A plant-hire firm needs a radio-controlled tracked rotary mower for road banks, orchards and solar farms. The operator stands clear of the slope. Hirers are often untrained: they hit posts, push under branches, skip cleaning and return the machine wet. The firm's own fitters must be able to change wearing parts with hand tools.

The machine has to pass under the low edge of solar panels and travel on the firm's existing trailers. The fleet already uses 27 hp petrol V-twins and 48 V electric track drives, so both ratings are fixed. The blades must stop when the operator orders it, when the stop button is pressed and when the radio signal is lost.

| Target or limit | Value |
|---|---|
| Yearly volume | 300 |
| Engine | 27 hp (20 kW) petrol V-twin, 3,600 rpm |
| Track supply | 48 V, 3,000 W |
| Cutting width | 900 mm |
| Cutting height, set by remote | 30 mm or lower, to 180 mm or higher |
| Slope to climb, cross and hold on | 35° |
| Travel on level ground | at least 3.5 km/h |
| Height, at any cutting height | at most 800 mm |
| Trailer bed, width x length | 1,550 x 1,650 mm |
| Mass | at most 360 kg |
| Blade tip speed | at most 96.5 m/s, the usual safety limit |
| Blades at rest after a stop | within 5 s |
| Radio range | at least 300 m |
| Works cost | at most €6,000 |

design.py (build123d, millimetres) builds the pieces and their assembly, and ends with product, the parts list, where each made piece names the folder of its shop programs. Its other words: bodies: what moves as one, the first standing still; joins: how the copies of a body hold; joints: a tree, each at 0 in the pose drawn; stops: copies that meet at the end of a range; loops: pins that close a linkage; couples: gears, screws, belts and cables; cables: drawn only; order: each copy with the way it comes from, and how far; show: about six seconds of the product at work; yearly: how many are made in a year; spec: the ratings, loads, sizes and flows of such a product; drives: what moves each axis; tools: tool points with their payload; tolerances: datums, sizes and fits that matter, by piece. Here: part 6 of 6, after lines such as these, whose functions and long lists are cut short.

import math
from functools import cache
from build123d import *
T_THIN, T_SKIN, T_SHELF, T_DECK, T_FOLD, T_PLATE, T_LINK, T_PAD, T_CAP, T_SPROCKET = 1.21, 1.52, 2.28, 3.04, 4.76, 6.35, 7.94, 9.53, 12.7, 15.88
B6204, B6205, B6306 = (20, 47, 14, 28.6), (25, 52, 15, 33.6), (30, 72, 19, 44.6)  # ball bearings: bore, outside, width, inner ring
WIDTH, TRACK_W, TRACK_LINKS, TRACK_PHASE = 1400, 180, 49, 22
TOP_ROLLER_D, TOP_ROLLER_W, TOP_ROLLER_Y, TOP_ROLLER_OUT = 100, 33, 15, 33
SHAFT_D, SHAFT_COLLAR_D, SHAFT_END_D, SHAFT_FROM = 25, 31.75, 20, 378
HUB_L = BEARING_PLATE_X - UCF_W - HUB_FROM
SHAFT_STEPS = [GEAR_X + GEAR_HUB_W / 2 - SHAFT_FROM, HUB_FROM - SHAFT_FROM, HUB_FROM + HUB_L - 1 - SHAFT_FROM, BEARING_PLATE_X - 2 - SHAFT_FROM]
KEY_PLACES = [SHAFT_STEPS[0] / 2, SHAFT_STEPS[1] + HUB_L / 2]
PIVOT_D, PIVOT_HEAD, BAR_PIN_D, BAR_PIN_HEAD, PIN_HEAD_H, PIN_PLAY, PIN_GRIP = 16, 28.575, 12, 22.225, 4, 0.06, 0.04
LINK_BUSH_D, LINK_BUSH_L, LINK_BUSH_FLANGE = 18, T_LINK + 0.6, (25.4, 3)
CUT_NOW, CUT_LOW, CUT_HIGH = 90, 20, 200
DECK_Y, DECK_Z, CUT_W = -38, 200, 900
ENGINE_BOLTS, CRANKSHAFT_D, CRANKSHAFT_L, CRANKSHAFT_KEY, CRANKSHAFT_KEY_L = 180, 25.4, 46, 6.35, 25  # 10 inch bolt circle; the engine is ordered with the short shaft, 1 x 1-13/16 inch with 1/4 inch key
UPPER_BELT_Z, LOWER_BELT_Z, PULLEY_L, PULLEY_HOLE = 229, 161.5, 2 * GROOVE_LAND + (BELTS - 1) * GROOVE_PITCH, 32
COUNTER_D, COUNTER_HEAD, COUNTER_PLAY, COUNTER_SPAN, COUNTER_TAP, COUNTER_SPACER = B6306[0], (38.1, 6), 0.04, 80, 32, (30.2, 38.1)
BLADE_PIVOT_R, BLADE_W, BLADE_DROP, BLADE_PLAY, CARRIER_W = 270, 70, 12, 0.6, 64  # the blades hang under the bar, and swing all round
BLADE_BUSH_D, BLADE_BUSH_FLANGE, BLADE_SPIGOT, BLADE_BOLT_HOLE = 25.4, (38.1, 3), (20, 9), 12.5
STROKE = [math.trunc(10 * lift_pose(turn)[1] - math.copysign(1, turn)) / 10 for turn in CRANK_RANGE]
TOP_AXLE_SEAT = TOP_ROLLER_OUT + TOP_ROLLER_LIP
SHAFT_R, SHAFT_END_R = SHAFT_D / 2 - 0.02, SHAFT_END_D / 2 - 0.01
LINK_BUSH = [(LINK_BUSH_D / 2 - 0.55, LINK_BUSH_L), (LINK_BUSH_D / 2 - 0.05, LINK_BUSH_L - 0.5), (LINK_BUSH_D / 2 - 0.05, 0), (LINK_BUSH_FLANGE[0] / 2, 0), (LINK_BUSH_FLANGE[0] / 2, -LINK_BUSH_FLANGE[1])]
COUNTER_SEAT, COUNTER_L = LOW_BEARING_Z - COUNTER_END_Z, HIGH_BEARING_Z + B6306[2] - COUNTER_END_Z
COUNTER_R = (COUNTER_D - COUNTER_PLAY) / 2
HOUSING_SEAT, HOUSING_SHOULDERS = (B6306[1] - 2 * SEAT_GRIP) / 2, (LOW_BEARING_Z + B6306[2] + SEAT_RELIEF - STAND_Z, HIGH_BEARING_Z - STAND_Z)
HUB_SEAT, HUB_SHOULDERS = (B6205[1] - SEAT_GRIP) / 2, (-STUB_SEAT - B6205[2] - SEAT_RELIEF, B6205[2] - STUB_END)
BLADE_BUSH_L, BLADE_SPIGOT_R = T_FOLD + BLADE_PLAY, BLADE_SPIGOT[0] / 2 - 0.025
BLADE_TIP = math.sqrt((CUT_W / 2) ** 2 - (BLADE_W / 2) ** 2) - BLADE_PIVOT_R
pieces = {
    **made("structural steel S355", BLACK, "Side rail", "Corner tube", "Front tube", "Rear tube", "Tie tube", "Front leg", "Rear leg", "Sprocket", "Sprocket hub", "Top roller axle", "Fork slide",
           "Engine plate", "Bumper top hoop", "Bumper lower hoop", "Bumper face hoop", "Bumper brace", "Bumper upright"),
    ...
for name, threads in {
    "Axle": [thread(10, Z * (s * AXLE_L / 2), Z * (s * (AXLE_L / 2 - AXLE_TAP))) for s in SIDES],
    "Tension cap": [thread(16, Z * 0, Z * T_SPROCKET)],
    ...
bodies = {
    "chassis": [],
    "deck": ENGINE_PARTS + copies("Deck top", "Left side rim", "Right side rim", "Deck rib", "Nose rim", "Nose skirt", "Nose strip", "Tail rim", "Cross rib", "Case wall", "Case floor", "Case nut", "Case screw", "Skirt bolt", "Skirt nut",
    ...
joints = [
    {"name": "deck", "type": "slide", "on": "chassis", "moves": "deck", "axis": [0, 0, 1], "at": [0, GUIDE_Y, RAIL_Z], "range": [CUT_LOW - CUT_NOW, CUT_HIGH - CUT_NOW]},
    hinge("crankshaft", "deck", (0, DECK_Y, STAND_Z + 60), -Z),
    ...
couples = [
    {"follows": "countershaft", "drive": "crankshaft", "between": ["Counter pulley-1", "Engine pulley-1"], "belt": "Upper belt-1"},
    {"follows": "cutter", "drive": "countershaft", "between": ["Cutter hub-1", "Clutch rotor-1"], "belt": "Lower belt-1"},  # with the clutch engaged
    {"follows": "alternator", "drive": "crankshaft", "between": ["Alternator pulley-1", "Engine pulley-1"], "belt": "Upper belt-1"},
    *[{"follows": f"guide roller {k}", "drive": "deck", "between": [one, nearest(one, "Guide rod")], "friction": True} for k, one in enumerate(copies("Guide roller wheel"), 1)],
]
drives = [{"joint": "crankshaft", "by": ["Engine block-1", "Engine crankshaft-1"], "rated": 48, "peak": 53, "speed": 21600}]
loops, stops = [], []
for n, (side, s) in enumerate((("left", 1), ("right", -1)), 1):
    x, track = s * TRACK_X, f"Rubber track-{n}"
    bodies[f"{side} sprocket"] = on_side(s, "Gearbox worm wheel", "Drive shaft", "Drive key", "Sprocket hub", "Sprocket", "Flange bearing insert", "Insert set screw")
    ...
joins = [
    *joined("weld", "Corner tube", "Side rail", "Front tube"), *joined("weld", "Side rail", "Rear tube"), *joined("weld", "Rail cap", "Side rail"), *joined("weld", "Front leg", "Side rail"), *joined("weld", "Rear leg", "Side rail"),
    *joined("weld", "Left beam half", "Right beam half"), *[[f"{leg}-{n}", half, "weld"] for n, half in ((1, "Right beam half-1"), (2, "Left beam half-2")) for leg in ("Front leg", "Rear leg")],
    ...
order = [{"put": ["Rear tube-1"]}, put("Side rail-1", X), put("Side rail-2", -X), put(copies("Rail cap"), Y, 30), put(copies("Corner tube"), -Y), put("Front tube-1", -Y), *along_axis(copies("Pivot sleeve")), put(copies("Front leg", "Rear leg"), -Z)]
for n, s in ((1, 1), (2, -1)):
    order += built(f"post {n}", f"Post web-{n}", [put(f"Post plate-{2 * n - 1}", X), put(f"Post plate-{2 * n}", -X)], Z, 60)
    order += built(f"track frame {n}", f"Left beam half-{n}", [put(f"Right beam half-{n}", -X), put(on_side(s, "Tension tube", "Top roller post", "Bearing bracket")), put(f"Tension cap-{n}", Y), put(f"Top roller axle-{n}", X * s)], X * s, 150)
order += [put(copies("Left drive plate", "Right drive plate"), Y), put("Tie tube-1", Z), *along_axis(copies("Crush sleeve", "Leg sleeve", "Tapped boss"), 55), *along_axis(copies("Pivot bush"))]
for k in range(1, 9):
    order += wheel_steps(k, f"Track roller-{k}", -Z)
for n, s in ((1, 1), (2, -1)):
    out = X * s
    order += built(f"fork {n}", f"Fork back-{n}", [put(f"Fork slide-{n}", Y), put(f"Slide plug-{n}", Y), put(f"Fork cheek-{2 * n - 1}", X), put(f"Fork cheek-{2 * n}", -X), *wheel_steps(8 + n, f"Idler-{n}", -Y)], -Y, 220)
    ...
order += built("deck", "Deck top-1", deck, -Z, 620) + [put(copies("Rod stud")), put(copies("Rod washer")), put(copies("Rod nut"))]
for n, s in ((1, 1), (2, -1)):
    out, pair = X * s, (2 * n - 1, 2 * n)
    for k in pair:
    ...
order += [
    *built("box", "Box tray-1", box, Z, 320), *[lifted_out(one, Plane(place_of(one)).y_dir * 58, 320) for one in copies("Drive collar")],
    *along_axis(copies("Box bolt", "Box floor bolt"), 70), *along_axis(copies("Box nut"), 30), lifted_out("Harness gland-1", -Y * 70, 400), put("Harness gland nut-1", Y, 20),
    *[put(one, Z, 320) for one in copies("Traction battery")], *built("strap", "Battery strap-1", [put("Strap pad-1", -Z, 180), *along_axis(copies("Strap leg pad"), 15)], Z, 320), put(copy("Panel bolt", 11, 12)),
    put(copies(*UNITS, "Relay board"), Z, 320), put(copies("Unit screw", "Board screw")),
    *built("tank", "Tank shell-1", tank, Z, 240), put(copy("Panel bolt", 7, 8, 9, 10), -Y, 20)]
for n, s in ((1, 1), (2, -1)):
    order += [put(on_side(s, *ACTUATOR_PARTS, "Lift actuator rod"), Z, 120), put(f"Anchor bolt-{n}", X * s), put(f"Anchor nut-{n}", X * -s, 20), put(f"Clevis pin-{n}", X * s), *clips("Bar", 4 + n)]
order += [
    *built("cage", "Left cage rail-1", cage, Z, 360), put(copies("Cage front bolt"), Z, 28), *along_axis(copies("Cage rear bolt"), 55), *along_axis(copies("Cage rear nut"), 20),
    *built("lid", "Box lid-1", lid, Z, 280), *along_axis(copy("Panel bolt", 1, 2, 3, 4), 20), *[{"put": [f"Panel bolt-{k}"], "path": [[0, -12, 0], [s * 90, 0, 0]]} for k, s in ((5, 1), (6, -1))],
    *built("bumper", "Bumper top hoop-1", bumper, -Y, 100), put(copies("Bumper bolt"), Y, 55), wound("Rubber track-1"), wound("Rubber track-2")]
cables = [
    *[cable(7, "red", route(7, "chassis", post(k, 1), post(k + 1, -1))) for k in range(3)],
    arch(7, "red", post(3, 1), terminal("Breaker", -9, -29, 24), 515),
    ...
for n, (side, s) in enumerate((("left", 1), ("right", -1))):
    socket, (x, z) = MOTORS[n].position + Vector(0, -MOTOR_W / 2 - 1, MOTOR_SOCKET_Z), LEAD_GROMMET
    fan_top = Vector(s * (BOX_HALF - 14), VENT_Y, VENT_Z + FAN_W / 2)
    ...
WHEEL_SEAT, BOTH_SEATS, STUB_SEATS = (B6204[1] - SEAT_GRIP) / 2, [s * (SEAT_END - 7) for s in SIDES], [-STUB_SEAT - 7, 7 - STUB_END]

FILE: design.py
FITS = {"Track roller": [(WHEEL_SEAT, BOTH_SEATS, "JS6")], "Idler": [(WHEEL_SEAT, BOTH_SEATS, "JS6")], "Top roller": [(WHEEL_SEAT, [TOP_ROLLER_W / 2], "JS6")],
        "Cutter hub": [(HUB_SEAT, STUB_SEATS, "JS6")], "Counter housing": [(HOUSING_SEAT, [HOUSING_SHOULDERS[0] - 9, HOUSING_SHOULDERS[1] + 9], "JS6")],
        "Axle": [(B6204[0] / 2, BOTH_SEATS, "h6")], "Top roller axle": [(B6204[0] / 2, [TOP_AXLE_SEAT + 7], "h6")], "Stub axle": [(B6205[0] / 2, STUB_SEATS[:1], "h6")],
        "Countershaft": [(COUNTER_D / 2, [COUNTER_SEAT + 9], "js6"), (COUNTER_R, [COUNTER_SEAT / 2], "js7")],
        "Drive shaft": [(SHAFT_R, KEY_PLACES, "js7"), (SHAFT_END_R, [SHAFT_STEPS[3] - 10], "js6")], "Sprocket hub": [(SHAFT_D / 2, [HUB_L / 2], "H7")],
        "Engine pulley": [(CRANKSHAFT_D / 2, [PULLEY_L / 2], "H7")], "Counter pulley": [(COUNTER_D / 2, [PULLEY_L], "H7")],
        "Link bush": [(LINK_BUSH[1][0], [LINK_BUSH_L / 2], "js8")], "Blade bush": [(BLADE_SPIGOT_R, [BLADE_SPIGOT[1] / 2], "js8")],
        **{name: [((d + PIN_GRIP) / 2, [-T_LINK / 2], "js6"), ((d - PIN_PLAY) / 2, [-3 * T_LINK], "js7")] for name, d in (("Pivot pin", PIVOT_D), ("Bar pin", BAR_PIN_D), ("Clevis pin", BAR_PIN_D))}}

product = {
    "name": "Remote-controlled tracked slope mower",
    "yearly": 300,
    "pieces": pieces,
    "bodies": bodies,
    "joins": joins,
    "joints": joints,
    "stops": stops,
    "loops": loops,
    "couples": couples,
    "drives": drives,  # the lift controller keeps the two actuators in step
    "tolerances": {name: {"general": "ISO 2768-mK", "features": [{"at": [-r, 0, z], "size": band} for r, zs, band in fits for z in zs]} for name, fits in FITS.items()},
    "tools": [{"on": "Swing blade-1", "at": [BLADE_PIVOT_R + BLADE_TIP, DECK_Y, CUT_NOW], "payload_kg": 0}],
    "cables": cables,
    "order": order,
    "show": [{"move": {"left lift": STROKE[1], "right lift": STROKE[1]}, "seconds": 1.2},
             {"move": {"left lift": STROKE[0], "right lift": STROKE[0], "crankshaft": 720}, "seconds": 1.6},
             {"move": {"left sprocket": 360, "right sprocket": 360, "crankshaft": 2520}, "seconds": 2, "steady": True},
             {"move": {"left sprocket": 540, "right sprocket": 180, "crankshaft": 3600}, "seconds": 1.2, "steady": True}],
    "spec": {"grams": 360000, "size": [WIDTH, None, None], "volts": 48, "watts": 3000, "use": "vehicle, outdoor", "rpm": 3600,
             "work": [{"drive": "left lift", "by": "motor", "out": "deck", "travel": CUT_HIGH - CUT_LOW - 1, "newtons": 750, "rated": 6000}]},
}
